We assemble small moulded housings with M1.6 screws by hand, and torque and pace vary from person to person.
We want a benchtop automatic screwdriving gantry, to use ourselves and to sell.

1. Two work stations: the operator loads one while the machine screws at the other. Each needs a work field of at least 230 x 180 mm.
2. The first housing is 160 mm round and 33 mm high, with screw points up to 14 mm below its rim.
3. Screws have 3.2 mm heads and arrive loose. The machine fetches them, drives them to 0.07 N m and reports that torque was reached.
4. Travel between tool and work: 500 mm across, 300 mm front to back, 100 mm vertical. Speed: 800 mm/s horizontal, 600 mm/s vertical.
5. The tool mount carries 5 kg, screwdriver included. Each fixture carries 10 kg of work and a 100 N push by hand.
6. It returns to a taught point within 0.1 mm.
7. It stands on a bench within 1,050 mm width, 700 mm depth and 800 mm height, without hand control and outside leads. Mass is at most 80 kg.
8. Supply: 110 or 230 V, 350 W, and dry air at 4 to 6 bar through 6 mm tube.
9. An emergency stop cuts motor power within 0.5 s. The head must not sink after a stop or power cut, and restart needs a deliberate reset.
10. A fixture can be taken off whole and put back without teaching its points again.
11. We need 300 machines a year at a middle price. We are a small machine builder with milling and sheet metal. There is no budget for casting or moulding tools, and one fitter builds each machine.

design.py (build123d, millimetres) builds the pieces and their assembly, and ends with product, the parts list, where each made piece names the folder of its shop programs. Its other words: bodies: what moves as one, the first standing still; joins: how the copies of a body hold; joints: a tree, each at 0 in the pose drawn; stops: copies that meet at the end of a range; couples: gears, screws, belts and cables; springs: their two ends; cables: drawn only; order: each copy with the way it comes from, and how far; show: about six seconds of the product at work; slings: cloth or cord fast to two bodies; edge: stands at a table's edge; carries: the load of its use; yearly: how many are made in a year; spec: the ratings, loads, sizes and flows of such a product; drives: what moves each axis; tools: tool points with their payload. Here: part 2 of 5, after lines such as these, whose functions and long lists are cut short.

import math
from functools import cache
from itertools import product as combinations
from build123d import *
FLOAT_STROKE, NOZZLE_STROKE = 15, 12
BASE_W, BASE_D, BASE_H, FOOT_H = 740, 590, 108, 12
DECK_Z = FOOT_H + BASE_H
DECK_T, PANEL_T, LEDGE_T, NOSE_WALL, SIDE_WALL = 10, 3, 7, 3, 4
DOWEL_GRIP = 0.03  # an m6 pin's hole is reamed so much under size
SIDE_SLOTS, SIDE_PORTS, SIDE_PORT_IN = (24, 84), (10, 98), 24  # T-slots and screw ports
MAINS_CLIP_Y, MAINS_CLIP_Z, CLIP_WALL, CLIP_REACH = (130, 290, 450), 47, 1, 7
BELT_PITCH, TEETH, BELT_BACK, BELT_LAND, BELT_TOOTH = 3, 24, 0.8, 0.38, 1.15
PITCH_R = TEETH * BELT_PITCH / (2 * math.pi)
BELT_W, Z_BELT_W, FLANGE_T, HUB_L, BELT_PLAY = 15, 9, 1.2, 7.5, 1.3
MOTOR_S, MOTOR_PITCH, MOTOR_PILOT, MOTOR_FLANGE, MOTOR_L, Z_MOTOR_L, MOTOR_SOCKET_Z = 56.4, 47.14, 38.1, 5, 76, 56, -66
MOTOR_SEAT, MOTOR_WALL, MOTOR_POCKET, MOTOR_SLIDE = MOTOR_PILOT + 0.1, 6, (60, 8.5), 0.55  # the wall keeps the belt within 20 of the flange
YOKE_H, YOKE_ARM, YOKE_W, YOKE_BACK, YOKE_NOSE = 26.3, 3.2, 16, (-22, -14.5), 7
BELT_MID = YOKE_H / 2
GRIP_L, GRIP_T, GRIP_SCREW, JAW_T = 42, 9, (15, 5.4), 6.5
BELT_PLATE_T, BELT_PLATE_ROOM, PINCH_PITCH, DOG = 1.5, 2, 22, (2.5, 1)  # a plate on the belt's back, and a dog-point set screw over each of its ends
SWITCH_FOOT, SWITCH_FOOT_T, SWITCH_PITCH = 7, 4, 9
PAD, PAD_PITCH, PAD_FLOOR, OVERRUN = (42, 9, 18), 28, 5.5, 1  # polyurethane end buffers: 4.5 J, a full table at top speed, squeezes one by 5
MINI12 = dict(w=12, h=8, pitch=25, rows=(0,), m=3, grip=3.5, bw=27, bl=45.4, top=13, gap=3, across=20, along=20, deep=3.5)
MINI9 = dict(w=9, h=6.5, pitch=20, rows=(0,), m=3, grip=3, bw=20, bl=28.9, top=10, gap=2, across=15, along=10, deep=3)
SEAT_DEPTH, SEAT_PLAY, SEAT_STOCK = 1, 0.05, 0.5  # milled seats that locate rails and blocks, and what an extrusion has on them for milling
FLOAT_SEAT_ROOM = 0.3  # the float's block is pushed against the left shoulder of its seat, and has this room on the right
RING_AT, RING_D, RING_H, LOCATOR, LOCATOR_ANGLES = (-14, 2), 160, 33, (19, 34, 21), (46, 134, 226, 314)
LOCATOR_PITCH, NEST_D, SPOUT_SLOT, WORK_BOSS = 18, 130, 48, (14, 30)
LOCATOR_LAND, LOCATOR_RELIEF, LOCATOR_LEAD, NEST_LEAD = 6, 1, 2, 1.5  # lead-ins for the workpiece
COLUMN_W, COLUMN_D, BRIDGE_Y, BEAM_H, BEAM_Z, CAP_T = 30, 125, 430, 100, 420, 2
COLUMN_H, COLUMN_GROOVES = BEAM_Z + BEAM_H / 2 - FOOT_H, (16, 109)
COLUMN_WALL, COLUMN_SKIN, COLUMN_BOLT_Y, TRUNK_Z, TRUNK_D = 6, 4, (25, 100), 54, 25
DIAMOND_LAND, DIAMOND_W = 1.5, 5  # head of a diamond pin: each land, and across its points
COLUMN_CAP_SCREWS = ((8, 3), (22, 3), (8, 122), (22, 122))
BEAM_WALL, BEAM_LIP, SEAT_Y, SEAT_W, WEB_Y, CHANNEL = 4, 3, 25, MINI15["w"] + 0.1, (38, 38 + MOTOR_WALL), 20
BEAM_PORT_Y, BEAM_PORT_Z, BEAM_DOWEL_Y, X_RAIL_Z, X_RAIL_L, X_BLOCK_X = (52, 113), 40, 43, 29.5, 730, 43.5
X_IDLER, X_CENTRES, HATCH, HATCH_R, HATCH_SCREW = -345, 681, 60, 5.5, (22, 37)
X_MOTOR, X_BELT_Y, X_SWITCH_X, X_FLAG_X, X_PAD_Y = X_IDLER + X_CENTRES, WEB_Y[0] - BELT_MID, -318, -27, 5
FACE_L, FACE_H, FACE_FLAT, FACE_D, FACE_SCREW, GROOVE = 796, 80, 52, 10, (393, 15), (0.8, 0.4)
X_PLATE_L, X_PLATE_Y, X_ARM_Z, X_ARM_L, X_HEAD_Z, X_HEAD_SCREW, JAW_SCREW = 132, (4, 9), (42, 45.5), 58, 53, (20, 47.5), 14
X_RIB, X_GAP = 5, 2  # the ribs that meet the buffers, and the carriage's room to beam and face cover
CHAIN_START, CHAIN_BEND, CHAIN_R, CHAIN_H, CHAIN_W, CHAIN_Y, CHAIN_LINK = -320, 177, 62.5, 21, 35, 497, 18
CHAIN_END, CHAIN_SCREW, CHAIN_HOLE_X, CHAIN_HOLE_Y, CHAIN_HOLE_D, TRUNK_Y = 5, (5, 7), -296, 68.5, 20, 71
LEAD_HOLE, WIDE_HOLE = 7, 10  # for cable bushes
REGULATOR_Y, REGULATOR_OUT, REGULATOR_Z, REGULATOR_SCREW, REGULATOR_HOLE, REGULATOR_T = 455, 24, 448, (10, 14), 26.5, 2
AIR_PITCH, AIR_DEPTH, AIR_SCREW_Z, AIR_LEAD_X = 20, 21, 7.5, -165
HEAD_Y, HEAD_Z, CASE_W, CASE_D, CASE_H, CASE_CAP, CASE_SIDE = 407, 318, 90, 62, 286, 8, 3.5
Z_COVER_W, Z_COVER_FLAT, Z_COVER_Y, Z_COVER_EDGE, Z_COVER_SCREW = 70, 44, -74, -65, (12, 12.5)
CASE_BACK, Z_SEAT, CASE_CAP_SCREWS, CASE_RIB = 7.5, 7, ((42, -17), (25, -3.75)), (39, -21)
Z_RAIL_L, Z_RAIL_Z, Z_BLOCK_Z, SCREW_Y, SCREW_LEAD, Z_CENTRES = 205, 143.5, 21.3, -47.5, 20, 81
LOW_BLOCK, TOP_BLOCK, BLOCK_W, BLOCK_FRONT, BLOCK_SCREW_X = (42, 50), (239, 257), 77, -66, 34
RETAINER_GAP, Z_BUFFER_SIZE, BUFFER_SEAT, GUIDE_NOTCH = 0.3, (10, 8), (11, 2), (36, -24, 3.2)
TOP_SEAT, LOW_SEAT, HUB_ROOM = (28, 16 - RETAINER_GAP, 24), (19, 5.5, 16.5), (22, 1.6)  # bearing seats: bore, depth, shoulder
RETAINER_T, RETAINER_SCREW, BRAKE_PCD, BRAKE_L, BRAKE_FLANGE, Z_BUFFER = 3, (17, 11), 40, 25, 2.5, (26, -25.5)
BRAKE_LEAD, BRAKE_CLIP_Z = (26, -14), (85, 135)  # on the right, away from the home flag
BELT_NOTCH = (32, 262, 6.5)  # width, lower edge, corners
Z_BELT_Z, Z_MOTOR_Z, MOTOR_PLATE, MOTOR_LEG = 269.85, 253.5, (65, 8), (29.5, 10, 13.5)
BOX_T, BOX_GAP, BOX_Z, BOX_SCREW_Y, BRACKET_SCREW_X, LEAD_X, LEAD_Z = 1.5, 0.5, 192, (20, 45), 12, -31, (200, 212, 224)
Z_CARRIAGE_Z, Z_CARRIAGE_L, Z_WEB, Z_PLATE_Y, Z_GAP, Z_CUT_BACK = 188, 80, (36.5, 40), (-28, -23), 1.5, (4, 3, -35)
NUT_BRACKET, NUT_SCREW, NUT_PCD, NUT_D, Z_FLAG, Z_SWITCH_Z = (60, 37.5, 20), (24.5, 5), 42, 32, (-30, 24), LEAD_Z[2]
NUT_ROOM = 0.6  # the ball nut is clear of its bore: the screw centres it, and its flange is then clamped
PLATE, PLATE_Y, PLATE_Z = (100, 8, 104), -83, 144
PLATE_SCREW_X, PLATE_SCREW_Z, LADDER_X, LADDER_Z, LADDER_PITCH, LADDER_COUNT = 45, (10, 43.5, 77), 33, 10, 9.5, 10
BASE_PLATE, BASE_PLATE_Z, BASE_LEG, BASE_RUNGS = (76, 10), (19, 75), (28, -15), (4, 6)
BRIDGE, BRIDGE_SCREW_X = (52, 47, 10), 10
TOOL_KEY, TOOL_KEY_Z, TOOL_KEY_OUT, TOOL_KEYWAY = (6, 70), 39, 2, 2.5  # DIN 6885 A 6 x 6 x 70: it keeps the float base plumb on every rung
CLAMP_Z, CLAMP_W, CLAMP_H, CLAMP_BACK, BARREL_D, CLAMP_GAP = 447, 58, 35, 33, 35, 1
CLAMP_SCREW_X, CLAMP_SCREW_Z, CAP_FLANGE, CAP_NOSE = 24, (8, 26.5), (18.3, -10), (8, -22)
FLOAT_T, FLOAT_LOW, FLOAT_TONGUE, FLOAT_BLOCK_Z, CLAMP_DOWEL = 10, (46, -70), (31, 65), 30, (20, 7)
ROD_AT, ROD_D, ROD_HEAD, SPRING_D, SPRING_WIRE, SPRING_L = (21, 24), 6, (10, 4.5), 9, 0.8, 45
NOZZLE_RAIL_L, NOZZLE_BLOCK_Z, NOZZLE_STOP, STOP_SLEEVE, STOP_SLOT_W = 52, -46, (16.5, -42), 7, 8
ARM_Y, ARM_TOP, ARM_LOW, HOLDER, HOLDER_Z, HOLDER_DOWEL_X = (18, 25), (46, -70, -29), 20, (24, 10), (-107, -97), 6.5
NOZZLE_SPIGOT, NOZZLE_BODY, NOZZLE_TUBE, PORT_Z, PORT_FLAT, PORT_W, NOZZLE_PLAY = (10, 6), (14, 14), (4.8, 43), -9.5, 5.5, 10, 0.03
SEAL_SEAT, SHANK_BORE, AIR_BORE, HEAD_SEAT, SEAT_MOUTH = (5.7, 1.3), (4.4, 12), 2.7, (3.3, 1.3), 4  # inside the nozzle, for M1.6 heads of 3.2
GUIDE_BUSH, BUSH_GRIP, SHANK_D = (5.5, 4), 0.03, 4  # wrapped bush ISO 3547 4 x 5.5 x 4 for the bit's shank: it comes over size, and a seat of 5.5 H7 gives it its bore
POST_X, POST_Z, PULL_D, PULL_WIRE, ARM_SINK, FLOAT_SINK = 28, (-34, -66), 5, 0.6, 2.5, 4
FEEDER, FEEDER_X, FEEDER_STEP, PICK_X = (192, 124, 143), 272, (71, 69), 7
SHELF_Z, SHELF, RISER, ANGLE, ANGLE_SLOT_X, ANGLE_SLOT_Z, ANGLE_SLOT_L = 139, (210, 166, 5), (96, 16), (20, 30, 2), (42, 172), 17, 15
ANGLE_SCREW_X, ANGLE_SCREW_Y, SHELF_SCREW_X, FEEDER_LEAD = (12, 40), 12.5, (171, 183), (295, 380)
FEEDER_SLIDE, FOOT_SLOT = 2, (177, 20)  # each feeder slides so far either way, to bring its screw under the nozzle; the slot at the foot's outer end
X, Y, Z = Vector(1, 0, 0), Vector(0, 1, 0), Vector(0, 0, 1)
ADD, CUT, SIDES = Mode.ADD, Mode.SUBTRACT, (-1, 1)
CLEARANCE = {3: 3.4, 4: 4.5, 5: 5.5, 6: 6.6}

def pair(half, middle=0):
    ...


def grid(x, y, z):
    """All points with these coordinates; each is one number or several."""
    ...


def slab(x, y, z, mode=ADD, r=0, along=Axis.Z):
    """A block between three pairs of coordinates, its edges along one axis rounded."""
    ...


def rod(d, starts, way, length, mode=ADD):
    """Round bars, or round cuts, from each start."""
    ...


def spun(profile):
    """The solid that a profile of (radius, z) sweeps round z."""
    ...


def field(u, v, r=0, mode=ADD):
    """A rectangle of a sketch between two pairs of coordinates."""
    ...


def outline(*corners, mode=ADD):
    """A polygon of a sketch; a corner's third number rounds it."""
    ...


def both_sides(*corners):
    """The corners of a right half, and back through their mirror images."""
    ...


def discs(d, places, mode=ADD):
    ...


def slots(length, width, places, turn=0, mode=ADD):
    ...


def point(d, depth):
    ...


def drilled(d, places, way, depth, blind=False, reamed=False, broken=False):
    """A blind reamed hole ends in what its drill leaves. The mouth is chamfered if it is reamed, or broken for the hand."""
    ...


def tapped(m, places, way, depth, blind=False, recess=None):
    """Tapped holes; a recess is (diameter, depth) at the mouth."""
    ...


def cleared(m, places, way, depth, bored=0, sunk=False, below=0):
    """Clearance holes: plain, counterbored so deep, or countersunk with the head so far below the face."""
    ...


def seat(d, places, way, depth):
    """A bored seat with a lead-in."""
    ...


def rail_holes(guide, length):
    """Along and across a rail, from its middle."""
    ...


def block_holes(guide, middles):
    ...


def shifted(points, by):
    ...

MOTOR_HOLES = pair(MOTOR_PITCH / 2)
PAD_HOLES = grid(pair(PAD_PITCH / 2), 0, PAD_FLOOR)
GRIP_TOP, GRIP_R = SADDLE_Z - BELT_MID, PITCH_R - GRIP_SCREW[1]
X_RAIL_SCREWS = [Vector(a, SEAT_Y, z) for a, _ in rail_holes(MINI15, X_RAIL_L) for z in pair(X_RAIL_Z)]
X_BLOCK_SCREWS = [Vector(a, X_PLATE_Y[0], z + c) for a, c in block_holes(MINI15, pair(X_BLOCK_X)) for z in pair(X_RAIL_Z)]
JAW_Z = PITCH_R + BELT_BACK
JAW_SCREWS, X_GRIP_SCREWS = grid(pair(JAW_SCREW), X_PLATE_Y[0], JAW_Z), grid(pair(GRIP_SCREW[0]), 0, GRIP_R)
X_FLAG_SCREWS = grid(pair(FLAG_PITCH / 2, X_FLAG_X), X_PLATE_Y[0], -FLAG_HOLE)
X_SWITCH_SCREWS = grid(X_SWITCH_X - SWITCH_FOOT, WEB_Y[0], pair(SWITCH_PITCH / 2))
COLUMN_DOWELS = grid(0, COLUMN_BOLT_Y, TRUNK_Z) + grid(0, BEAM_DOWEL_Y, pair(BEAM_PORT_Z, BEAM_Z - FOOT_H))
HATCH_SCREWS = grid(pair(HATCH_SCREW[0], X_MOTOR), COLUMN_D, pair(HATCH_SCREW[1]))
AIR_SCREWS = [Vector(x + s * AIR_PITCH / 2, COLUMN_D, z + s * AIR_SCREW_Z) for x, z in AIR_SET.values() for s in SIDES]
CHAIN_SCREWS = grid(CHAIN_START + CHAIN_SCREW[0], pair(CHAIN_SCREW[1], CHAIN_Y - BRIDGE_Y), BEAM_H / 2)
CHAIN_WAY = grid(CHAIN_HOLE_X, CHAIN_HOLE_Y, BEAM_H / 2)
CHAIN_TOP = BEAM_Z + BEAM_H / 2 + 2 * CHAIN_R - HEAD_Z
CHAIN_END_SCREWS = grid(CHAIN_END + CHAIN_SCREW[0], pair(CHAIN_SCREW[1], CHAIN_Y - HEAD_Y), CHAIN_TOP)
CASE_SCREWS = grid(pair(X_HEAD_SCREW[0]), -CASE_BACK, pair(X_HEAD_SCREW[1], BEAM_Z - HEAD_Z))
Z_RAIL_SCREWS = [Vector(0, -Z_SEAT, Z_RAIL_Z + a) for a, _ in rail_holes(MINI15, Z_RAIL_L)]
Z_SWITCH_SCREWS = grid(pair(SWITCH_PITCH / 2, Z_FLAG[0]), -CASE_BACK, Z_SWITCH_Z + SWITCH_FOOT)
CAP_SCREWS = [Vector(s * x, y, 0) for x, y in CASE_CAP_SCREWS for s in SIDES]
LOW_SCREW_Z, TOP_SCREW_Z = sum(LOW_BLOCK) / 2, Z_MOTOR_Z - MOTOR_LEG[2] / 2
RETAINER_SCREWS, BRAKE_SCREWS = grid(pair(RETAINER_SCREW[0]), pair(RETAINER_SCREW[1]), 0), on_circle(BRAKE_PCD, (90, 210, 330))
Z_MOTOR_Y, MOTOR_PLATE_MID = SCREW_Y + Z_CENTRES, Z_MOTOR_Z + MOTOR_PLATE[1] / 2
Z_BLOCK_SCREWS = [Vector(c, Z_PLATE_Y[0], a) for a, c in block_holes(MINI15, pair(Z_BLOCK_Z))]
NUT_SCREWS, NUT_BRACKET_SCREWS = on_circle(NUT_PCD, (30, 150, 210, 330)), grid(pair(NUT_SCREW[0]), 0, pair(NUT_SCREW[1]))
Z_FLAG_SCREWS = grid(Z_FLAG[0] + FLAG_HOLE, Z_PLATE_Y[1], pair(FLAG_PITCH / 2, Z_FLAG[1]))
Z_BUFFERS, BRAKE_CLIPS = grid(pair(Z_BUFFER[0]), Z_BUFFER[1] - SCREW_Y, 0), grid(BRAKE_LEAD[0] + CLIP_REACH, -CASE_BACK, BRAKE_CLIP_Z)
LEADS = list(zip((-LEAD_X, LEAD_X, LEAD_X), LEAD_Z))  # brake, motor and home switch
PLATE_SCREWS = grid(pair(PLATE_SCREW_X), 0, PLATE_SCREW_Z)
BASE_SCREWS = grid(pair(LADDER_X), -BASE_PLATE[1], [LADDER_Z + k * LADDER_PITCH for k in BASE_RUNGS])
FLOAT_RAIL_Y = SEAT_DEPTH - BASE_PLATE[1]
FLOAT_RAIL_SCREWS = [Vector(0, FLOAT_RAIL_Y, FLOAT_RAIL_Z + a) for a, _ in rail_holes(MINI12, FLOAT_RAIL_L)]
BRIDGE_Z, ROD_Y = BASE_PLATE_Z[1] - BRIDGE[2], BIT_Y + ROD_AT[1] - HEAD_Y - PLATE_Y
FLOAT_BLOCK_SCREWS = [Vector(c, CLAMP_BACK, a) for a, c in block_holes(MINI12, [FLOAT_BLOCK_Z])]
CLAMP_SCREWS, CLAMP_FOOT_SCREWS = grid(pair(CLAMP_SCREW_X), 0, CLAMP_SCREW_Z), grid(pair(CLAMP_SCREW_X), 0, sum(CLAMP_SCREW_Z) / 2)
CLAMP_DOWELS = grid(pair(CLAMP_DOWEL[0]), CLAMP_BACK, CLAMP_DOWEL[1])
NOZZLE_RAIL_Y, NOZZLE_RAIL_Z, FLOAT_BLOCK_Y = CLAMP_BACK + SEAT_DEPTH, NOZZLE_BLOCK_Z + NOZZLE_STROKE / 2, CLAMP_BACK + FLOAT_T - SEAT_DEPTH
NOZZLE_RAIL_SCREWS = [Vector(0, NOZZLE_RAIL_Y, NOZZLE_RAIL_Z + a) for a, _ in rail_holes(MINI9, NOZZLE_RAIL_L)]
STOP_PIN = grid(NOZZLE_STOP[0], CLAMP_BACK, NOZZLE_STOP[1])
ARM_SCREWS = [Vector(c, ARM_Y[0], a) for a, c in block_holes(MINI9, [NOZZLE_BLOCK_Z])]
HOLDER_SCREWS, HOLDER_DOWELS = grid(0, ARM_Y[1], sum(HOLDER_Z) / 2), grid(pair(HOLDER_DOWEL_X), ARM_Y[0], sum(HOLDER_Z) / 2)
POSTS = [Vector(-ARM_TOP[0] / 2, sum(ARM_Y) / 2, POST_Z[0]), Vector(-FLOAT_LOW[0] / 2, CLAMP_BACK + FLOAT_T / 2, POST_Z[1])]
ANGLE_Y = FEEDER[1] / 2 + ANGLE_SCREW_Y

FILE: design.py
def make_locator():
    """Only the foot of its hollow face bears on the workpiece's rim; two bevels lead the rim down to it."""
    (d, w, h), r = LOCATOR, RING_D / 2 + 0.1
    relieved = r + LOCATOR_RELIEF
    hollow = spun([(0, 0), (r, 0), (r, LOCATOR_LAND), (relieved, LOCATOR_LAND + LOCATOR_RELIEF), (relieved, h - LOCATOR_LEAD), (relieved + LOCATOR_LEAD, h), (0, h)])
    with BuildPart() as block:
        slab((-d / 2 - 3, d / 2), pair(w / 2), (0, h), r=1)
        add(hollow.moved(Pos(-r - d / 2, 0) * Rot(0, 0, 180)), mode=CUT)
        tapped(4, grid(0, pair(LOCATOR_PITCH / 2), 0), Z, 11.5, blind=True)
    return block.part


# Bridge
def column_section(s):
    with BuildSketch() as section:
        field((0, s * COLUMN_W), (0, COLUMN_D), 1)
        field((s * COLUMN_WALL, s * (COLUMN_W - COLUMN_SKIN)), (COLUMN_WALL, COLUMN_D - COLUMN_WALL), 0.8, CUT)
        for y in COLUMN_GROOVES:
            field((0, s * 1.5), pair(1.5, y), mode=CUT)
    return section.sketch


def column(s):
    """The column on side s; its inner face lies on x = 0."""
    mid = BEAM_Z - FOOT_H
    bolts = grid(0, COLUMN_BOLT_Y, SIDE_SLOTS) + grid(0, (BEAM_PORT_Y[0], BEAM_PORT_Y[1]), pair(BEAM_PORT_Z, mid))
    jack = grid(0, X_BELT_Y, mid) * (s < 0)
    with BuildPart() as post:
        extrude(column_section(s), COLUMN_H)
        cleared(6, bolts, s * X, COLUMN_WALL)
        drilled(6 - DOWEL_GRIP, COLUMN_DOWELS, s * X, COLUMN_WALL, reamed=True)
        tapped(3, grid(0, X_PAD_Y, pair(PAD_PITCH / 2, mid)), s * X, COLUMN_WALL)  # X buffer
        drilled(11, shifted(bolts + jack, s * COLUMN_W * X), -s * X, COLUMN_SKIN, broken=True)  # the key's way in
        tapped(4, grid(s * (FACE_SCREW[0] - BASE_W / 2), 0, pair(FACE_SCREW[1], mid)), Y, COLUMN_WALL)
        tapped(3, [(s * x, y, COLUMN_H) for x, y in COLUMN_CAP_SCREWS], -Z, 7.5, blind=True)
        if s < 0:
            cleared(4, jack, -X, COLUMN_WALL)
            drilled(TRUNK_D, grid(0, COLUMN_D / 2, TRUNK_Z) + grid(0, TRUNK_Y, mid), -X, COLUMN_WALL)
            tapped(4, grid(-COLUMN_W, pair(REGULATOR_SCREW[0], REGULATOR_Y - BRIDGE_Y), REGULATOR_Z + REGULATOR_SCREW[1] - FOOT_H), X, COLUMN_SKIN)
    return post.part


def make_left_column():
    return column(-1)


def make_right_column():
    return column(1)


def make_column_cap():
    with BuildPart() as cap:
        slab((0, COLUMN_W), (0, COLUMN_D), (0, CAP_T), r=1)
        cleared(3, [(x, y, 0) for x, y in COLUMN_CAP_SCREWS], Z, CAP_T)
    return cap.part


def beam_section():
    """An open front for the guides, a web, and a closed chamber for motor and cables."""
    inside = BEAM_H / 2 - BEAM_WALL
    ports = [(y, z) for y in BEAM_PORT_Y for z in pair(BEAM_PORT_Z)]
    with BuildSketch() as section:
        field((0, COLUMN_D), pair(BEAM_H / 2), 1)
        field((0, SEAT_Y - SEAT_DEPTH), pair(BEAM_H / 2 - BEAM_LIP), mode=CUT)
        field((0, WEB_Y[0]), pair(CHANNEL), mode=CUT)
        field((WEB_Y[1], COLUMN_D - BEAM_WALL), pair(inside), 2, CUT)
        for s in SIDES:
            field((SEAT_Y + 7, WEB_Y[0]), (s * (CHANNEL + 7), s * inside), 0.4, CUT)
            field((WEB_Y[1], BEAM_PORT_Y[0] + 6), (s * (BEAM_PORT_Z - 6), s * inside))
            field((BEAM_PORT_Y[1] - 6, COLUMN_D - BEAM_WALL), (s * (BEAM_PORT_Z - 6), s * inside))
        discs(5, ports, CUT)
    return section.sketch


def make_beam():
    half, top = BASE_W / 2, BEAM_H / 2
    with BuildPart() as beam:
        extrude(Plane.YZ * beam_section(), half, both=True)
        for s in SIDES:
            slab(pair(half), (SEAT_Y - SEAT_DEPTH, SEAT_Y), pair(SEAT_W / 2, s * X_RAIL_Z), CUT)  # rail seat
            tapped(6, grid(s * half, BEAM_PORT_Y, pair(BEAM_PORT_Z)), -s * X, 16, blind=True)
            drilled(6 + SEAT_PLAY, grid(s * half, BEAM_DOWEL_Y, pair(BEAM_PORT_Z)), -s * X, 6, blind=True, reamed=True)  # the column's dowels
        tapped(3, X_RAIL_SCREWS, Y, 7)
        slab(pair(HATCH / 2, X_MOTOR), (COLUMN_D - BEAM_WALL, COLUMN_D), pair(HATCH / 2), CUT, HATCH_R, Axis.Y)  # the motor's way in
        seat(MOTOR_SEAT, grid(X_MOTOR, WEB_Y[1], 0), -Y, WEB_Y[1] - WEB_Y[0])
        tapped(4, grid(pair(MOTOR_PITCH / 2, X_MOTOR), WEB_Y[1], MOTOR_HOLES), -Y, 8.2, blind=True)
        tapped(3, HATCH_SCREWS, -Y, 5, blind=True)
        tapped(3, AIR_SCREWS, -Y, BEAM_WALL)
        tapped(3, CHAIN_SCREWS, -Z, BEAM_WALL)
        drilled(CHAIN_HOLE_D, CHAIN_WAY, -Z, BEAM_WALL)
        tapped(3, X_SWITCH_SCREWS, Y, WEB_Y[1] - WEB_Y[0])
        drilled(LEAD_HOLE, grid(X_SWITCH_X, WEB_Y[0], 0), Y, WEB_Y[1] - WEB_Y[0])  # the home switch's lead
        drilled(WIDE_HOLE, grid(AIR_LEAD_X, COLUMN_D, 0), -Y, BEAM_WALL)  # leads to the air set
    return beam.part


def face_section():
    edge, flat = FACE_H / 2, FACE_FLAT / 2
    half = [(flat, -FACE_D, 10), (edge, -3, 2), (edge, 0), (edge - 2, 0), (edge - 2, -1.8), (flat - 0.4, 2 - FACE_D, 8)]
    with BuildSketch() as section:
        outline(*((c[1], c[0], *c[2:]) for c in both_sides(*half)))
        for z in pair(flat - 4):  # a fine groove along each edge of the flat
            field((-FACE_D, GROOVE[1] - FACE_D), pair(GROOVE[0] / 2, z), mode=CUT)
        for z in pair(FACE_SCREW[1]):  # ribs that bear on the columns
            for rib in pair(3.5, z):
                field((1 - FACE_D, 0), pair(1, rib))
    return section.sketch


def make_face_cover():
    with BuildPart() as cover:
        extrude(Plane.YZ * face_section(), FACE_L / 2, both=True)
        cleared(4, grid(pair(FACE_SCREW[0]), -FACE_D, pair(FACE_SCREW[1])), Y, 2)
    return cover.part


def make_hatch():
    with BuildPart() as hatch:
        slab(pair(HATCH / 2 + 3), (0, CAP_T), pair(HATCH_SCREW[1] + 6), r=3, along=Axis.Y)
        cleared(3, shifted(HATCH_SCREWS, (-X_MOTOR, -COLUMN_D, 0)), Y, CAP_T)
    return hatch.part


def make_x_carriage():
    """A plate on the four blocks, with a rib at each end for the buffers and two arms that reach round the face cover to the Z case."""
    front, (near, back), (arm_in, arm_out), half = HEAD_Y - BRIDGE_Y, X_PLATE_Y, X_ARM_Z, X_PLATE_L / 2
    with BuildPart() as carriage:
        slab(pair(half), X_PLATE_Y, pair(arm_out))
        for s in SIDES:
            slab((s * half, s * (half - X_RIB)), (X_GAP, near), pair(arm_out))
            slab(pair(X_ARM_L / 2), (front, near), (s * arm_in, s * arm_out))
            slab(pair(X_ARM_L / 2), (front, -X_GAP), (s * arm_in, s * X_HEAD_Z))
        cleared(3, X_BLOCK_SCREWS + JAW_SCREWS, Y, back - near)
        tapped(5, grid(pair(X_HEAD_SCREW[0]), front, pair(X_HEAD_SCREW[1])), Y, 14, blind=True)
        tapped(3, X_FLAG_SCREWS, Y, back - near)
    return carriage.part


def make_belt_jaw():
    """Carries the X belt's grip, and reaches over its plate; the belt's back lies on z = 0, the carriage on y = 0."""
    middle, foot = X_BELT_Y - X_PLATE_Y[1], 1 - JAW_Z
    wall, reach = middle - GRIP_TOP, round(middle + BELT_W / 2)
    with BuildPart() as jaw:
        with BuildSketch(Plane.YZ):
            outline((0, foot), (wall, foot), (wall, BELT_PLATE_ROOM), (reach, BELT_PLATE_ROOM), (reach, JAW_T), (0, JAW_T))
        extrude(amount=GRIP_L / 2, both=True)
        cleared(3, shifted(X_GRIP_SCREWS, -JAW_Z * Z), Y, wall, sunk=True)
        tapped(3, grid(pair(JAW_SCREW), 0, 0), Y, wall)
        tapped(4, grid(pair(PINCH_PITCH / 2), middle, JAW_T), -Z, JAW_T - BELT_PLATE_ROOM)
    return jaw.part


def make_regulator_bracket():
    t = REGULATOR_T
    with BuildPart() as bracket:
        with BuildSketch(Plane.XZ):
            outline((-REGULATOR_OUT - 18, 0), (0, 0, 2 * t), (0, 20), (-t, 20), (-t, t, t), (-REGULATOR_OUT - 18, t))
        extrude(amount=18, both=True)
        rod(REGULATOR_HOLE, (-REGULATOR_OUT, 0, 0), Z, t, CUT)
        cleared(4, grid(0, pair(REGULATOR_SCREW[0]), REGULATOR_SCREW[1]), -X, t)
    return bracket.part


# Z axis
def case_section():
    half, (rib_x, rib_y) = CASE_W / 2, CASE_RIB
    with BuildSketch() as section:
        outline(*both_sides((half, 0, 1), (half, -CASE_D, 0.5), (half - CASE_SIDE, -CASE_D, 0.5), (half - CASE_SIDE, rib_y - 1), (rib_x, rib_y + 1), (rib_x, -CASE_BACK)))
        for s, y in combinations(SIDES, (-26, -44)):
            field((s * (half - 0.8), s * half), pair(0.75, y), mode=CUT)
    return section.sketch


def make_z_case():
    top = CASE_H - CASE_CAP
    with BuildPart() as case:
        extrude(Plane.XY.offset(CASE_CAP) * case_section(), top - CASE_CAP)
        slab(pair(SEAT_W / 2), (-CASE_BACK, -Z_SEAT), (0, CASE_H), CUT)  # rail seat
        slab(pair(BELT_NOTCH[0] / 2), (-CASE_BACK, 0), (BELT_NOTCH[1], CASE_H), CUT, BELT_NOTCH[2], Axis.Y)  # the belt's way
        tapped(3, Z_RAIL_SCREWS, Y, Z_SEAT)
        tapped(3, Z_SWITCH_SCREWS + BRAKE_CLIPS, Y, CASE_BACK)
        cleared(5, CASE_SCREWS, Y, CASE_BACK, sunk=True)
        cleared(4, grid(pair(BLOCK_SCREW_X), -CASE_BACK, (LOW_SCREW_Z, TOP_SCREW_Z)), Y, CASE_BACK)
        drilled(LEAD_HOLE, [Vector(x, -CASE_BACK, z) for x, z in LEADS[::2]], Y, CASE_BACK)  # leads of brake and home switch
        for z, way in ((CASE_CAP, Z), (top, -Z)):
            tapped(3, shifted(CAP_SCREWS, z * Z), way, 9, blind=True)
    return case.part


def z_cover_section():
    edge, flat = Z_COVER_W / 2, Z_COVER_FLAT / 2
    with BuildSketch() as section:
        outline(*both_sides((flat, Z_COVER_Y, 8), (edge, Z_COVER_EDGE - 1.5, 1), (edge, Z_COVER_EDGE + 0.8), (flat - 0.6, Z_COVER_Y + 2, 6)))
        for x in pair(flat - 4):  # a fine groove along each edge of the flat
            field(pair(GROOVE[0] / 2, x), (Z_COVER_Y, Z_COVER_Y + GROOVE[1]), mode=CUT)
    return section.sketch


def make_z_cover():
    with BuildPart() as cover:
        extrude(Plane.XY.offset(CASE_CAP + 0.2) * z_cover_section(), CASE_H - 2 * CASE_CAP - 0.4)
        cleared(3, grid(pair(Z_COVER_SCREW[0]), Z_COVER_Y, (Z_COVER_SCREW[1], CASE_H - Z_COVER_SCREW[1])), Y, 2)
    return cover.part


def make_z_cap():
    half, edge = CASE_W / 2, Z_COVER_W / 2
    with BuildPart() as cap:
        with BuildSketch():
            outline(*both_sides((half, 0, 1), (half, -CASE_D, 0.5), (edge + 1, -CASE_D, 2.1), (edge, Z_COVER_EDGE - 1.5, 1), (Z_COVER_FLAT / 2, Z_COVER_Y, 8)))
        extrude(amount=CASE_CAP)
        slab(pair(Z_COVER_SCREW[0] + 5), (Z_COVER_Y + 2, Z_COVER_Y + 11), (CASE_CAP, 2 * CASE_CAP), r=1)  # lug for the cover
        rod(HUB_ROOM[0], (0, SCREW_Y, HUB_ROOM[1]), Z, CASE_CAP, CUT)  # room for the pulley's hub
        cleared(3, CAP_SCREWS, Z, CASE_CAP)
        tapped(3, grid(pair(Z_COVER_SCREW[0]), Z_COVER_Y + 2, Z_COVER_SCREW[1]), Y, 9)
    return cap.part


def bearing_block(height):
    """Outline that both bearing blocks share, about the ball screw's axis; its notch leaves room for the rail and its block."""
    back, front, (notch, floor, r) = -CASE_BACK - SCREW_Y, BLOCK_FRONT - SCREW_Y, GUIDE_NOTCH
    with BuildSketch() as sketch:
        outline(*both_sides((BLOCK_W / 2, back), (BLOCK_W / 2, back - 16, 2), (24, front, 4)))
        field(pair(notch / 2), (floor - SCREW_Y, back + 2 * r), r, CUT)
    extrude(sketch.sketch, height)
    return back


def make_top_block():
    """Lower than its bearings, so that the retainer always clamps them."""
    height = TOP_BLOCK[1] - TOP_BLOCK[0] - RETAINER_GAP
    with BuildPart() as block:
        back = bearing_block(height)
        seat(TOP_SEAT[0], grid(0, 0, height), -Z, TOP_SEAT[1])  # two 7001 bearings
        rod(TOP_SEAT[2], (0, 0, 0), Z, height, CUT)
        tapped(3, shifted(RETAINER_SCREWS, height * Z), -Z, 8, blind=True)
        tapped(4, Z_BUFFERS, Z, 7, blind=True)
        tapped(4, grid(pair(BLOCK_SCREW_X), back, TOP_SCREW_Z - TOP_BLOCK[0]), -Y, 9, blind=True)
    return block.part


def make_low_block():
    height = LOW_BLOCK[1] - LOW_BLOCK[0]
    with BuildPart() as block:
        back = bearing_block(height)
        seat(LOW_SEAT[0], grid(0, 0, height), -Z, LOW_SEAT[1])  # sealed bearing 6800-2RS, free to float
        rod(LOW_SEAT[2], (0, 0, 0), Z, height, CUT)
        tapped(3, shifted(BRAKE_SCREWS, height * Z), -Z, height)
        tapped(4, shifted(Z_BUFFERS, height * Z), -Z, height, recess=BUFFER_SEAT)
        drilled(LEAD_HOLE, grid(BRAKE_LEAD[0], BRAKE_LEAD[1] - SCREW_Y, height), -Z, height)  # the brake's lead
        tapped(4, grid(pair(BLOCK_SCREW_X), back, height / 2), -Y, 10, blind=True)
    return block.part


def make_retainer():
    with BuildPart() as retainer:
        with BuildSketch():
            RectangleRounded(2 * RETAINER_SCREW[0] + 10, 2 * RETAINER_SCREW[1] + 12, 4)
            Circle(12.25, mode=CUT)
        extrude(amount=RETAINER_T)
        cleared(3, RETAINER_SCREWS, Z, RETAINER_T)
    return retainer.part


def make_motor_bracket():
    """The motor's flange lies on z = 0, the Z case on y = 0."""
    (depth, t), (leg_x, leg_d, leg_h), half = MOTOR_PLATE, MOTOR_LEG, BLOCK_W / 2
    with BuildPart() as bracket:
        with BuildSketch():
            outline(*both_sides((half, 0), (half, depth, 3)))
        extrude(amount=t)
        for s in SIDES:
            slab((s * leg_x, s * half), (0, leg_d), (-leg_h, 0))
            tapped(3, grid(s * half, BOX_SCREW_Y, t / 2), -s * X, 7.5, blind=True)
        slab(pair(MOTOR_SEAT / 2), pair(MOTOR_SEAT / 2 + MOTOR_SLIDE, Z_MOTOR_Y), (0, t), CUT, 19)  # the motor slides to tighten the belt
        tapped(4, grid(MOTOR_HOLES, pair(MOTOR_PITCH / 2, Z_MOTOR_Y), 0), Z, t)
        cleared(4, grid(pair(BLOCK_SCREW_X), 0, -leg_h / 2), Y, leg_d)
        tapped(4, grid(pair(BRACKET_SCREW_X), depth, t / 2), -Y, 8, blind=True)
    return bracket.part


def make_motor_box():
    """A back with four flanges; its lower edge lies on z = 0."""
    t, half, depth, height = BOX_T, BLOCK_W / 2, MOTOR_PLATE[0], CASE_H - BOX_Z
    with BuildPart() as box:
        with BuildSketch(Plane.XY.offset(2 * t + BOX_GAP)):
            outline(*both_sides((half + t, depth + t, 2 * t), (half + t, 0), (half, 0), (half, depth, t)))
        extrude(amount=height - 4 * t - 2 * BOX_GAP)
        with BuildSketch(Plane.YZ):
            outline((0, 0), (depth + t, 0, 2 * t), (depth + t, height, 2 * t), (0, height), (0, height - t), (depth, height - t, t), (depth, t, t), (0, t))
        extrude(amount=half - t - BOX_GAP, both=True)
        for s in SIDES:
            cleared(3, grid(s * (half + t), BOX_SCREW_Y, MOTOR_PLATE_MID - BOX_Z), -s * X, t)
        cleared(4, grid(pair(BRACKET_SCREW_X), depth, MOTOR_PLATE_MID - BOX_Z), Y, t)
        drilled(8, [Vector(x, depth, z - BOX_Z) for x, z in LEADS], Y, t)  # cable entries
    return box.part


def make_chain_bracket():
    """Its seat for the chain lies on z = 0, the motor box on y = 0."""
    t, back = PANEL_T, MOTOR_PLATE[0] + BOX_T
    reach, drop = CHAIN_Y + CHAIN_W / 2 - HEAD_Y - back, MOTOR_PLATE_MID - CHAIN_TOP
    with BuildPart() as bracket:
        with BuildSketch(Plane.YZ):
            outline((0, drop - 7), (t, drop - 7), (t, -t, t), (reach, -t), (reach, 0), (0, 0, 2 * t))
        extrude(amount=19, both=True)
        cleared(4, grid(pair(BRACKET_SCREW_X), 0, drop), Y, t)
        tapped(3, shifted(CHAIN_END_SCREWS, (0, -back, -CHAIN_TOP)), -Z, t)
    return bracket.part


def z_carriage_section(stock=0):
    """The seats for the blocks and the Z plate have stock for milling."""
    (web_in, web_out), front, pad = Z_WEB, PLATE_Y + PLATE[1] - stock, -CASE_D - Z_GAP
    with BuildSketch() as section:
        outline(*both_sides((web_out, Z_PLATE_Y[1] + stock), (web_out, pad, 0.5), (PLATE[0] / 2, pad, 0.5), (PLATE[0] / 2, front), (web_in, front), (web_in, Z_PLATE_Y[0], 1)))
    return section.sketch


def make_z_carriage():
    t = Z_PLATE_Y[1] - Z_PLATE_Y[0]
    with BuildPart() as carriage:
        extrude(z_carriage_section(), Z_CARRIAGE_L / 2, both=True)
        for s, deep in zip(SIDES, Z_CUT_BACK):  # room for the buffers
            slab(pair(PLATE[0]), (Z_CUT_BACK[2], 0), (s * (Z_CARRIAGE_L / 2 - deep), s * Z_CARRIAGE_L), CUT)
        cleared(3, Z_BLOCK_SCREWS, Y, t, sunk=True)
        tapped(4, shifted(NUT_BRACKET_SCREWS, Z_PLATE_Y[0] * Y), Y, t)
        tapped(3, shifted(Z_FLAG_SCREWS, -t * Y), Y, t)
        tapped(4, shifted(PLATE_SCREWS, (0, PLATE_Y + PLATE[1], PLATE_Z - Z_CARRIAGE_Z)), Y, 7.8, blind=True)
    return carriage.part


def make_nut_bracket():
    w, d, h = NUT_BRACKET
    back = Z_PLATE_Y[0] - SCREW_Y
    with BuildPart() as bracket:
        slab(pair(w / 2), (back - d, back), pair(h / 2))
        seat(NUT_D + NUT_ROOM, grid(0, 0, -h / 2), Z, h)
        tapped(4, shifted(NUT_SCREWS, -h / 2 * Z), Z, 11.5, blind=True)
        cleared(4, shifted(NUT_BRACKET_SCREWS, (back - d) * Y), Y, d, bored=7)
    return bracket.part


# Float and nozzle
def tool_key(grip=0, mode=ADD):
    width, length = (v - grip for v in TOOL_KEY)
    with BuildSketch(Plane.XZ.offset(TOOL_KEY_OUT)) as sketch:
        slots(length, width, [(0, TOOL_KEY_Z)], 90)
    extrude(sketch.sketch, TOOL_KEY[0], dir=Y, mode=mode)

def make_z_plate():
    w, t, h = PLATE
    with BuildPart() as plate:
        with BuildSketch(Plane.XZ):
            outline(*both_sides((w / 2, 0, 1), (w / 2, h, 4)))
        extrude(amount=-t)
        tool_key(DOWEL_GRIP, CUT)  # keyway 6 P9
        cleared(4, PLATE_SCREWS, Y, t, bored=4.2)
        tapped(4, grid(pair(LADDER_X), 0, [LADDER_Z + k * LADDER_PITCH for k in range(LADDER_COUNT)]), Y, t)
    return plate.part


def make_tool_key():
    with BuildPart() as piece:
        tool_key()
    return piece.part


def make_float_base():
    (w, t), (low, high), (leg, foot) = BASE_PLATE, BASE_PLATE_Z, BASE_LEG
    notch = BRIDGE[0] / 2 + 2.2
    with BuildPart() as base:
        with BuildSketch(Plane.XZ):
            outline(*both_sides((leg / 2, foot, 1), (leg / 2, low, 3.5), (w / 2, low, 1), (w / 2, high, 1), (notch, high, 0.5), (notch, BRIDGE_Z, 2.1)))
        extrude(amount=t)
        slab(pair((MINI12["w"] + SEAT_PLAY) / 2), (-t, FLOAT_RAIL_Y), (foot, high), CUT)  # rail seat
        slab(pair((TOOL_KEY[0] + DOWEL_GRIP) / 2), (-TOOL_KEYWAY, 0), (foot, high), CUT)  # slides on the key
        cleared(4, BASE_SCREWS, Y, t, bored=4.5)
        tapped(3, FLOAT_RAIL_SCREWS, Y, t - SEAT_DEPTH - TOOL_KEYWAY)
        tapped(4, grid(pair(BRIDGE_SCREW_X), -t / 2, BRIDGE_Z), -Z, 8, blind=True)
    return base.part


def make_spring_bridge():
    w, d, t = BRIDGE
    with BuildPart() as bridge:
        with BuildSketch():
            field(pair(w / 2), (-d, 0), 1)
            discs(42, [(0, ROD_Y - ROD_AT[1])], CUT)
            field(pair(TOOL_KEY[0] / 2 + 2), pair(TOOL_KEY_OUT + 1), 2.1, CUT)  # clears the key
        extrude(amount=t)
        cleared(4, grid(pair(BRIDGE_SCREW_X), -BASE_PLATE[1] / 2, t), -Z, t, bored=4.5)
        drilled(ROD_D + 0.3, grid(pair(ROD_AT[0]), ROD_Y, t), -Z, t)
    return bridge.part


def make_float_plate():
    (low_w, low), (tongue, top), half = FLOAT_LOW, FLOAT_TONGUE, CLAMP_W / 2
    with BuildPart() as plate:
        with BuildSketch(Plane.XZ.offset(-CLAMP_BACK)):
            outline(*both_sides((low_w / 2, low, 0.5), (low_w / 2, 0, 2.1), (half, 0, 0.5), (half, CLAMP_H, 0.5), (tongue / 2, CLAMP_H, 3.5), (tongue / 2, top, 1)))
        extrude(amount=-FLOAT_T)
        slab(pair((MINI9["w"] + SEAT_PLAY) / 2), (CLAMP_BACK, NOZZLE_RAIL_Y), (low - 5, NOZZLE_RAIL_Z + NOZZLE_RAIL_L / 2 + 4), CUT, 3.2, Axis.Y)  # seats for the nozzle's rail and the float's block
        slab((-MINI12["bw"] / 2, MINI12["bw"] / 2 + FLOAT_SEAT_ROOM), (FLOAT_BLOCK_Y, CLAMP_BACK + FLOAT_T), (2, top + 5), CUT, 4.2, Axis.Y)
        cleared(3, FLOAT_BLOCK_SCREWS, Y, FLOAT_T - SEAT_DEPTH, bored=FLOAT_SINK)
        tapped(4, shifted(CLAMP_FOOT_SCREWS, CLAMP_BACK * Y), Y, FLOAT_T)
        tapped(3, NOZZLE_RAIL_SCREWS, Y, FLOAT_T - SEAT_DEPTH)
        drilled(4 - DOWEL_GRIP, CLAMP_DOWELS + STOP_PIN, Y, FLOAT_T, reamed=True)
        tapped(3, POSTS[1:], X, 8, blind=True)
    return plate.part


def make_clamp_block():
    split = CLAMP_GAP / 2
    with BuildPart() as block:
        with BuildSketch():
            field(pair(CLAMP_W / 2), (split, CLAMP_BACK))
            Circle(BARREL_D / 2, mode=CUT)
        extrude(amount=CLAMP_H)
        tapped(5, grid(pair(ROD_AT[0]), ROD_AT[1], CLAMP_H), -Z, 11, blind=True)
        tapped(4, shifted(CLAMP_SCREWS, split * Y), Y, 11, blind=True)
        cleared(4, shifted(CLAMP_FOOT_SCREWS, split * Y), Y, CLAMP_BACK - split, bored=9)
        drilled(4 + DOWEL_GRIP, CLAMP_DOWELS, -Y, 7.5, blind=True, reamed=True)
    return block.part


def make_clamp_cap():
    split, (flange_x, flange_y) = -CLAMP_GAP / 2, CAP_FLANGE
    with BuildPart() as cap:
        with BuildSketch():
            outline(*both_sides((CLAMP_W / 2, split), (CLAMP_W / 2, flange_y), (flange_x, flange_y, 4.1), CAP_NOSE))
            Circle(BARREL_D / 2, mode=CUT)
        extrude(amount=CLAMP_H)
        cleared(4, shifted(CLAMP_SCREWS, flange_y * Y), Y, split - flange_y, bored=4)
    return cap.part


def coil(d, wire, length):
    with BuildPart() as spring:
        with BuildSketch():
            Circle(d / 2)
            Circle(d / 2 - wire, mode=CUT)
        extrude(amount=length)
    return spring.part


def make_float_spring():
    return coil(SPRING_D, SPRING_WIRE, SPRING_L)


PULL_ENDS = [Vector(-POST_X, p.Y, p.Z) for p in POSTS]
PULL_WAY = (PULL_ENDS[0] - PULL_ENDS[1]).normalized()
PULL_L = round((PULL_ENDS[0] - PULL_ENDS[1]).length + 3, 1)  # inside its hooks, round the far sides of both posts


def make_nozzle_spring():
    return coil(PULL_D, PULL_WIRE, PULL_L)


def make_nozzle_arm():
    (w, shoulder, top), t = ARM_TOP, ARM_Y[1] - ARM_Y[0]
    with BuildPart() as arm:
        with BuildSketch(Plane.XZ.offset(-ARM_Y[0])):
            outline(*both_sides((ARM_LOW / 2, HOLDER_Z[0], 0.5), (ARM_LOW / 2, shoulder, 3.5), (w / 2, shoulder, 1), (w / 2, top, 1)))
            slots(NOZZLE_STROKE + STOP_SLEEVE, STOP_SLOT_W, [(NOZZLE_STOP[0], NOZZLE_STOP[1] - NOZZLE_STROKE / 2)], 90, CUT)  # its ends stop the stroke
        extrude(amount=-t)
        slab(pair((MINI9["bw"] + SEAT_PLAY) / 2), (ARM_Y[1] - SEAT_DEPTH, ARM_Y[1]), (shoulder + 5, top + 5), CUT, 3.2, Axis.Y)  # the block's seat
        cleared(3, ARM_SCREWS, Y, t - SEAT_DEPTH, bored=ARM_SINK)
        cleared(4, shifted(HOLDER_SCREWS, -t * Y), Y, t)
        drilled(3 - DOWEL_GRIP, HOLDER_DOWELS, Y, t, reamed=True)
        tapped(3, POSTS[:1], X, 7, blind=True)
    return arm.part


def make_nozzle_holder():
    """Its underside lies on z = 0."""
    (w, front), t = HOLDER, HOLDER_Z[1] - HOLDER_Z[0]
    with BuildPart() as holder:
        slab(pair(w / 2), (-front, ARM_Y[0]), (0, t), r=1)
        seat(NOZZLE_SPIGOT[0], grid(0, 0, 0), Z, NOZZLE_SPIGOT[1])
        drilled(GUIDE_BUSH[0], grid(0, 0, t), -Z, t - NOZZLE_SPIGOT[1], reamed=True)
        tapped(3, grid(w / 2, 0, NOZZLE_SPIGOT[1] / 2), -X, (w - NOZZLE_SPIGOT[0]) / 2 + 0.5)
        tapped(4, grid(0, ARM_Y[0], t / 2), -Y, 8, blind=True)
        drilled(3 + DOWEL_GRIP, shifted(HOLDER_DOWELS, -HOLDER_Z[0] * Z), -Y, 6.5, blind=True, reamed=True)
    return holder.part


def make_nozzle():
    """Its shoulder lies on z = 0, the tube below."""
    (spigot, top), (body, low), (tube, tip) = NOZZLE_SPIGOT, NOZZLE_BODY, NOZZLE_TUBE
    r = (spigot - NOZZLE_PLAY) / 2
    with BuildPart() as nozzle:
        add(spun([(0, top), (r - 0.4, top), (r, top - 0.4), (r, 0), (body / 2, 0), (body / 2, 0.5 - low), (body / 2 - 0.5, -low), (tube / 2, -low), (tube / 2, 0.5 - tip), (tube / 2 - 0.1, -tip), (0, -tip)]))
        add(spun([(0, top), (SEAL_SEAT[0] / 2, top), (SEAL_SEAT[0] / 2, top - SEAL_SEAT[1]), (SHANK_BORE[0] / 2, top - SEAL_SEAT[1]), *((r, -z) for r, z in point(*SHANK_BORE))]), mode=CUT)
        rod(AIR_BORE, (0, 0, -tip), Z, tip, CUT)
        rod(HEAD_SEAT[0], (0, 0, -tip), Z, HEAD_SEAT[1], CUT)
        add(spun([(0, -tip), (SEAT_MOUTH / 2, -tip), (0, SEAT_MOUTH / 2 / math.tan(math.radians(30)) - tip)]), mode=CUT)  # leads the head in
        slab((-body, -PORT_FLAT), pair(body), pair(PORT_W / 2, PORT_Z), CUT)
        tapped(5, grid(-PORT_FLAT, 0, PORT_Z), X, 3.8, blind=True)
    return nozzle.part


# Feeder mounts
def foot_slots(s):
    with BuildSketch() as sketch:
        slots(CLEARANCE[4] + 2 * FEEDER_SLIDE, CLEARANCE[4], [(x, s * ANGLE_SCREW_Y) for x in ANGLE_SCREW_X], 90)
        slots(FOOT_SLOT[1], CLEARANCE[4], [(FOOT_SLOT[0], s * ANGLE_SCREW_Y)])
    return sketch.sketch


def feeder_angle(s):
    """Holds a feeder's side, which lies on y = 0; the foot points to side s."""
    foot, height, t = ANGLE
    with BuildPart() as angle:
        with BuildSketch(Plane.YZ):
            outline((0, 0, 2 * t), (s * foot, 0), (s * foot, t), (s * t, t, t), (s * t, height), (0, height))
        extrude(amount=FEEDER[0])
        with BuildSketch(Plane.XZ):
            slots(ANGLE_SLOT_L, CLEARANCE[4], [(x, ANGLE_SLOT_Z) for x in ANGLE_SLOT_X], 90)
        extrude(amount=t, both=True, mode=CUT)
        extrude(foot_slots(s), t, dir=Z, mode=CUT)
    return angle.part


def make_left_hand_angle():
    return feeder_angle(1)


def make_right_hand_angle():
    return feeder_angle(-1)


def riser(height):
    with BuildPart() as bar:
        slab((0, RISER[0]), pair(RISER[1] / 2), (0, height))
        cleared(4, grid(ANGLE_SCREW_X, 0, height), -Z, height)
    return bar.part


def make_high_riser():
    return riser(SHELF_Z - DECK_Z)


def make_low_riser():
    return riser(SHELF_Z - SHELF[2] - DECK_Z)


def make_feeder_shelf():
    length, w, t = SHELF
    with BuildPart() as shelf:
        with BuildSketch():
            field((0, length), pair(w / 2), 1)
            slots(CLEARANCE[4] + 2 * FEEDER_SLIDE, CLEARANCE[4], grid(SHELF_SCREW_X, pair(ANGLE_Y), 0), 90, CUT)
        extrude(amount=t)
        cleared(4, grid(ANGLE_SCREW_X, pair(ANGLE_Y), t), -Z, t)
    return shelf.part


# Standard parts
SCREW_HEADS = {"ISO4762": {3: (5.5, 3, 2.5), 4: (7, 4, 3), 5: (8.5, 5, 4), 6: (10, 6, 5)}, "ISO7380": {3: (5.7, 1.65, 2), 4: (7.6, 2.2, 2.5)},
               "ISO10642": {3: (6.72, 1.86, 2), 4: (8.96, 2.48, 2.5), 5: (11.2, 3.1, 3)}, "ISO4026": {3: (3, 0, 1.5), 4: (4, 0, 2)}}


def hexagon(across, z0, z1, mode=ADD):
    with BuildSketch(Plane.XY.offset(z0)) as sketch:
        RegularPolygon(across / 2, 6, major_radius=False)
    extrude(sketch.sketch, z1 - z0, mode=mode)


@cache
def make_screw(standard):
    family, size = standard.split(" M")
    m, length = map(int, size.split("x"))
    (d, k, key), r = SCREW_HEADS[family][m], m / 2
    head = {"ISO4762": [(r, 0), (d / 2, 0), (d / 2, 0.9 * k), (0.45 * d, k), (0, k)], "ISO7380": [(r, 0), (d / 2, 0), (d / 2, 0.15 * k), (0.42 * d, 0.6 * k), (0.27 * d, k), (0, k)],
            "ISO10642": [(r, -k), (d / 2, 0), (0, 0)], "ISO4026": [(r, 0), (0, 0)]}[family]
    with BuildPart() as screw:
        add(spun([(0, -length), (0.76 * r, -length), (r, 0.12 * m - length), *head]))
        hexagon(key, head[-1][1] - 0.4 * m, head[-1][1], CUT)
    return screw.part


def make_dog_screw():
    """ISO 4028 M4 x 6; the shoulder behind its dog lies on z = 0."""
    r, dog = DOG[0] / 2, DOG[1]
    with BuildPart() as screw:
        add(spun([(0, -dog), (r, -dog), (r, 0), (1.6, 0), (2, 0.4), (2, 6 - dog), (0, 6 - dog)]))
        hexagon(2, 4.4 - dog, 6 - dog, CUT)
    return screw.part


def tube(bore, d, z0, z1):
    with BuildPart() as ring:
        add(spun([(bore / 2, z0), (d / 2, z0), (d / 2, z1), (bore / 2, z1)]))
    return ring.part


def make_dowel(d, length):
    with BuildPart() as pin:
        add(spun([(0, 0), (0.4 * d, 0), (d / 2, 0.1 * d), (d / 2, length - 0.1 * d), (0.4 * d, length), (0, length)]))
    return pin.part


def make_diamond_pin(d, length, head):
    """Its head is relieved along x, toward the round dowel, and bears on two lands only: it takes up the error in the holes' distance."""
    apex = math.sqrt(d ** 2 - DIAMOND_LAND ** 2) / 2 * DIAMOND_W / (DIAMOND_W - DIAMOND_LAND)
    blank = make_dowel(d, length)
    with BuildPart() as pin:
        add(blank)
        with BuildSketch():
            Circle(d)
            outline((DIAMOND_W / 2, 0), (0, apex), (-DIAMOND_W / 2, 0), (0, -apex), mode=CUT)
        extrude(amount=head, mode=CUT)
    return pin.part


def make_nut(bore, across, height):
    with BuildPart() as nut:
        hexagon(across, 0, height)
        rod(bore, (0, 0, 0), Z, height, CUT)
    return nut.part


def make_insert_nut():
    """ISO 10511 M4."""
    with BuildPart() as nut:
        hexagon(7, 0, 3.2)
        add(spun([(0, 3.2), (3.3, 3.2), (2.8, 5), (0, 5)]))
        rod(4, (0, 0, 0), Z, 5, CUT)
    return nut.part


def make_standoff(height, across, stud=6):
    with BuildPart() as post:
        hexagon(across, 0, height)
        rod(3, (0, 0, 0), -Z, stud)
        rod(3, (0, 0, height), -Z, min(height - 0.5, 6), CUT)
    return post.part


def make_stud_buffer(d, height, m, stud):
    with BuildPart() as buffer:
        add(spun([(0, -stud), (m / 2, -stud), (m / 2, 0), (d / 2, 0), (d / 2, height - 0.8), (d / 2 - 0.8, height), (0, height)]))
    return buffer.part


def make_pad():
    length, width, height = PAD
    with BuildPart() as pad:
        slab(pair(length / 2), pair(width / 2), (0, height))
        rod(CLEARANCE[3], PAD_HOLES, -Z, PAD_FLOOR, CUT)
        rod(5.8, PAD_HOLES, Z, height, CUT)
    return pad.part


def make_clip(d):
    """A P-clip on z = 0 with its screw on the origin; the cable runs along y."""
    r = d / 2 + CLIP_WALL
    with BuildPart() as clip:
        slab((-4, CLIP_REACH), pair(4), (0, 2 * CLIP_WALL))
        rod(2 * r, (CLIP_REACH, -4, r), Y, 8)
        rod(d, (CLIP_REACH, -4, r), Y, 8, CUT)
        rod(3.2, (0, 0, 0), Z, 2 * CLIP_WALL, CUT)
    return clip.part


def make_slot_nut():
    """A sprung ball keeps it where it is pushed."""
    with BuildPart() as nut:
        slab(pair(10), pair(6.4), (0, 6))
        rod(6, (0, 0, 0), Z, 6, CUT)
    return nut.part


def make_bush(hole, length):
    """Lines a cable's hole; its flange lies on z = 0, the sleeve below, with a rib that the hole squeezes."""
    with BuildPart() as bush:
        add(spun([(hole / 2 - 1.2, -length), (hole / 2 - 0.3, -length), (hole / 2, 0.3 - length), (hole / 2, -3), (hole / 2 + 0.3, -1.5), (hole / 2, -1.5), (hole / 2, 0),
                  (hole / 2 + 1.2, 0), (hole / 2 + 1.2, 1), (hole / 2 - 0.6, 1), (hole / 2 - 1.2, 0.4)]))
    return bush.part


def make_grommet():
    with BuildPart() as grommet:
        add(spun([(2.6, -1.2), (5.2, -1.2), (5.2, 0), (4, 0), (4, BOX_T), (5.2, BOX_T), (5.2, BOX_T + 1.2), (2.6, BOX_T + 1.2)]))
    return grommet.part


def rail_outline(guide, play):
    w, h = guide["w"] / 2 + play, guide["h"]
    with BuildSketch(Plane.YZ) as sketch:
        outline(*both_sides((w, -play), (w, 0.5 * h), (w - 0.9, 0.66 * h), (w, 0.82 * h), (w, h + play)))
    return sketch.sketch


def make_rail(guide, length):
    m, places = guide["m"], rail_holes(guide, length)
    with BuildPart() as rail:
        extrude(rail_outline(guide, 0), length / 2, both=True)
        rod(m + 0.5, [Vector(*p, 0) for p in places], Z, guide["h"], CUT)
        rod(2 * m, [Vector(*p, guide["grip"]) for p in places], Z, guide["h"], CUT)
    return rail.part


def make_block(guide):
    with BuildPart() as block:
        slab(pair(guide["bl"] / 2 - 6), pair(guide["bw"] / 2), (guide["gap"], guide["top"]))
        slab(pair(guide["bl"] / 2), pair(guide["bw"] / 2 - 0.4), (guide["gap"], guide["top"] - 0.5))  # end caps with wipers
        extrude(rail_outline(guide, 0.04), guide["bl"], both=True, mode=CUT)
        rod(guide["m"], [Vector(*p, guide["top"]) for p in block_holes(guide, [0])], -Z, guide["deep"], CUT)
    return block.part


def make_motor(length):
    """NEMA 23: its flange lies on z = 0."""
    with BuildPart() as motor:
        slab(pair(MOTOR_S / 2), pair(MOTOR_S / 2), (-length, 0), r=4.5)
        for x, y in combinations(SIDES, SIDES):
            slab((x * (MOTOR_PITCH / 2 - 4.8), x * MOTOR_S), (y * (MOTOR_PITCH / 2 - 4.8), y * MOTOR_S), (-length, -MOTOR_FLANGE), CUT, 4.7)
        rod(MOTOR_PILOT, (0, 0, 0), Z, 1.6)
        rod(5.1, grid(MOTOR_HOLES, MOTOR_HOLES, 0), -Z, MOTOR_FLANGE, CUT)
        rod(8.1, (0, 0, 1.6), -Z, length - 2, CUT)
        rod(32.4, (0, 0, -11.5), -Z, length - 23, CUT)  # the stator's bore
        if length == Z_MOTOR_L:
            slab(pair(6), (MOTOR_S / 2, MOTOR_S / 2 + 6), pair(4, LEAD_Z[1] - Z_MOTOR_Z))  # its plug
        else:
            slab((-MOTOR_S / 2 - 1.5, -MOTOR_S / 2), pair(9), pair(4.5, MOTOR_SOCKET_Z))  # its keyed socket
            slab((-MOTOR_S / 2 - 1.5, -MOTOR_S / 2), pair(7.5), pair(3, MOTOR_SOCKET_Z), CUT)
    return motor.part


def make_motor_shaft(length, out=21):
    """Its flat is filed on toward the flange, to lie under the pulley's set screw."""
    with BuildPart() as shaft:
        add(spun([(0, 4 - length), (4, 4 - length), (4, 12 - length), (16, 12 - length), (16, -12), (4, -12), (4, out - 0.5), (3.5, out), (0, out)]))
        slab((3.5, 5), pair(4), (3, out), CUT)
    return shaft.part


def toothed(width):
    """Teeth and flanges of a wheel, about the belt's middle."""
    r, half = PITCH_R - BELT_LAND, (width + BELT_PLAY) / 2
    turn = 2 * math.pi / TEETH
    corners = [((r - deep) * math.cos(k * turn + a / r), (r - deep) * math.sin(k * turn + a / r)) for k in range(TEETH) for a, deep in ((-1.15, 0), (-0.6, 1.28), (0.6, 1.28), (1.15, 0))]
    with BuildSketch() as teeth:
        outline(*corners)
    extrude(teeth.sketch, half, both=True)
    rod(26, grid(0, 0, (half, -half - FLANGE_T)), Z, FLANGE_T)
    return half + FLANGE_T


def hub_screw_z(width):
    return -(width + BELT_PLAY + HUB_L) / 2 - FLANGE_T


def make_pulley(width, bore):
    with BuildPart() as pulley:
        half = toothed(width)
        rod(bore + 8, (0, 0, -half), -Z, HUB_L)
        rod(bore, (0, 0, half), -Z, 2 * half + HUB_L, CUT)
        for way in (X, Y):
            rod(4, (0, 0, hub_screw_z(width)), way, 10, CUT)
    return pulley.part


def make_idler_wheel():
    with BuildPart() as wheel:
        half = toothed(BELT_W)
        rod(7.7, (0, 0, -half), Z, 2 * half, CUT)
        rod(11, (0, 0, 4 - half), Z, 2 * half - 8, CUT)  # between its two 695 bearings
    return wheel.part


def make_idler_sleeve():
    """Both inner rings, with the spacer between them."""
    return tube(5, 7.6, YOKE_ARM - BELT_MID + 0.05, BELT_MID - YOKE_ARM - 0.05)


TOOTH = ((-1.1, 0), (-0.55, BELT_TOOTH), (0.55, BELT_TOOTH), (1.1, 0))


def make_belt(centres, width):
    """Round a wheel on the origin and one on +x; an open belt's ends are butted in its clamp."""
    half_loop, r = centres + math.pi * PITCH_R, PITCH_R

    def on_loop(s, h):
        back, s = divmod(s % (2 * half_loop), half_loop)
        a = max(s - centres, 0) / r
        x, y = min(s, centres) + (r + h) * math.sin(a), (r + h) * math.cos(a)
        return (centres - x, -y) if back else (x, y)

    with BuildPart() as belt:
        with BuildSketch():
            with Locations((centres / 2, 0)):
                SlotCenterToCenter(centres, 2 * (r + BELT_BACK))
            outline(*(on_loop(k * BELT_PITCH + a, -BELT_LAND - deep) for k in range(round(2 * half_loop / BELT_PITCH)) for a, deep in TOOTH), mode=CUT)
        extrude(amount=width / 2, both=True)
    return belt.part


GRIP_HOLES = grid(pair(GRIP_SCREW[0]), -GRIP_SCREW[1], GRIP_TOP)


def make_belt_grip():
    """Toothed block inside the belt, whose pitch line runs along x on y = 0."""
    with BuildPart() as grip:
        with BuildSketch(Plane.XY.offset(GRIP_TOP)):
            field(pair(GRIP_L / 2), (-BELT_LAND - GRIP_T, -BELT_LAND))
            for k in range(-7, 8):
                outline(*((k * BELT_PITCH + a, -BELT_LAND - deep) for a, deep in TOOTH), mode=CUT)
        extrude(amount=-GRIP_TOP - BELT_W / 2)
        rod(3, GRIP_HOLES, -Z, 10, CUT)
    return grip.part


def make_home_switch():
    """Slotted optical switch; the flag comes along -y, and can run on through it."""
    with BuildPart() as switch:
        slab(pair(8), pair(3), (0, 12))
        slab(pair(8), (-SWITCH_FOOT - 3.8, 0), (0, SWITCH_FOOT_T))
        slab(pair(2.5), pair(3), (3, 12), CUT)
        slab(pair(1.5), (-2 * SWITCH_FOOT, 0), (3, 12), CUT)
        rod(3.2, grid(pair(SWITCH_PITCH / 2), -SWITCH_FOOT, 0), Z, SWITCH_FOOT_T, CUT)
    return switch.part


BRAKE_FACE, SCREW_SHOULDER, LOCK_NUT_H = LOW_BLOCK[0] - BRAKE_FLANGE, TOP_BLOCK[0] + 2, 6
SCREW_LOW, THREAD_START = BRAKE_FACE - 10, TOP_BLOCK[1] - 1  # the thread starts inside the upper bearing, so that the nut draws both up
SCREW_TOP = Z_BELT_Z - hub_screw_z(Z_BELT_W) + HUB_L / 2 - 0.5


def key(mode=ADD):
    """DIN 6885 A 2 x 2 x 8, in the brake's hub."""
    slab((1.8, 3.8), pair(1), (BRAKE_FACE - 8.5, BRAKE_FACE - 0.5), mode, 0.95, Axis.X)


def make_brake_key():
    with BuildPart() as piece:
        key()
    return piece.part


def make_ball_screw():
    nut_top, tail = TOP_BLOCK[1] + LOCK_NUT_H + 0.5, 10.01 / 2  # k6 in the 6800 bearing
    with BuildPart() as screw:
        add(spun([(0, SCREW_LOW), (3, SCREW_LOW), (3, LOW_BLOCK[0] + 1), (tail, LOW_BLOCK[0] + 1), (tail, LOW_BLOCK[1]), (6.4, LOW_BLOCK[1]), (8, LOW_BLOCK[1] + 1.6), (8, SCREW_SHOULDER), (6, SCREW_SHOULDER),
                  (6, THREAD_START - 1.5), (5.25, THREAD_START - 1.5), (5.25, THREAD_START), (6, THREAD_START), (6, nut_top), (5, nut_top), (5, SCREW_TOP), (0, SCREW_TOP)]))
        slab((4.5, 6), pair(5), (nut_top + 8, SCREW_TOP), CUT)
        key(CUT)
    return screw.part


def make_ball_nut():
    """The flange's seat lies on z = 0."""
    with BuildPart() as nut:
        rod(53, (0, 0, 0), -Z, 10)
        slab(pair(27), pair(19), (-10, 0), Mode.INTERSECT)
        rod(NUT_D, (0, 0, 0), Z, 28)
        rod(16.06, (0, 0, -10), Z, 40, CUT)
        rod(4.5, NUT_SCREWS, -Z, 10, CUT)
    return nut.part


def make_lock_nut():
    with BuildPart() as nut:
        add(spun([(6, 0), (8.5, 0), (8.5, 0.8), (10, 0.8), (10, LOCK_NUT_H), (6, LOCK_NUT_H)]))
        for s in SIDES:
            slab((s * 8.7, s * 11), pair(10), (0.8, LOCK_NUT_H), CUT)
    return nut.part


BRAKE_WAY = Vector(BRAKE_LEAD[0], BRAKE_LEAD[1] - SCREW_Y).normalized()
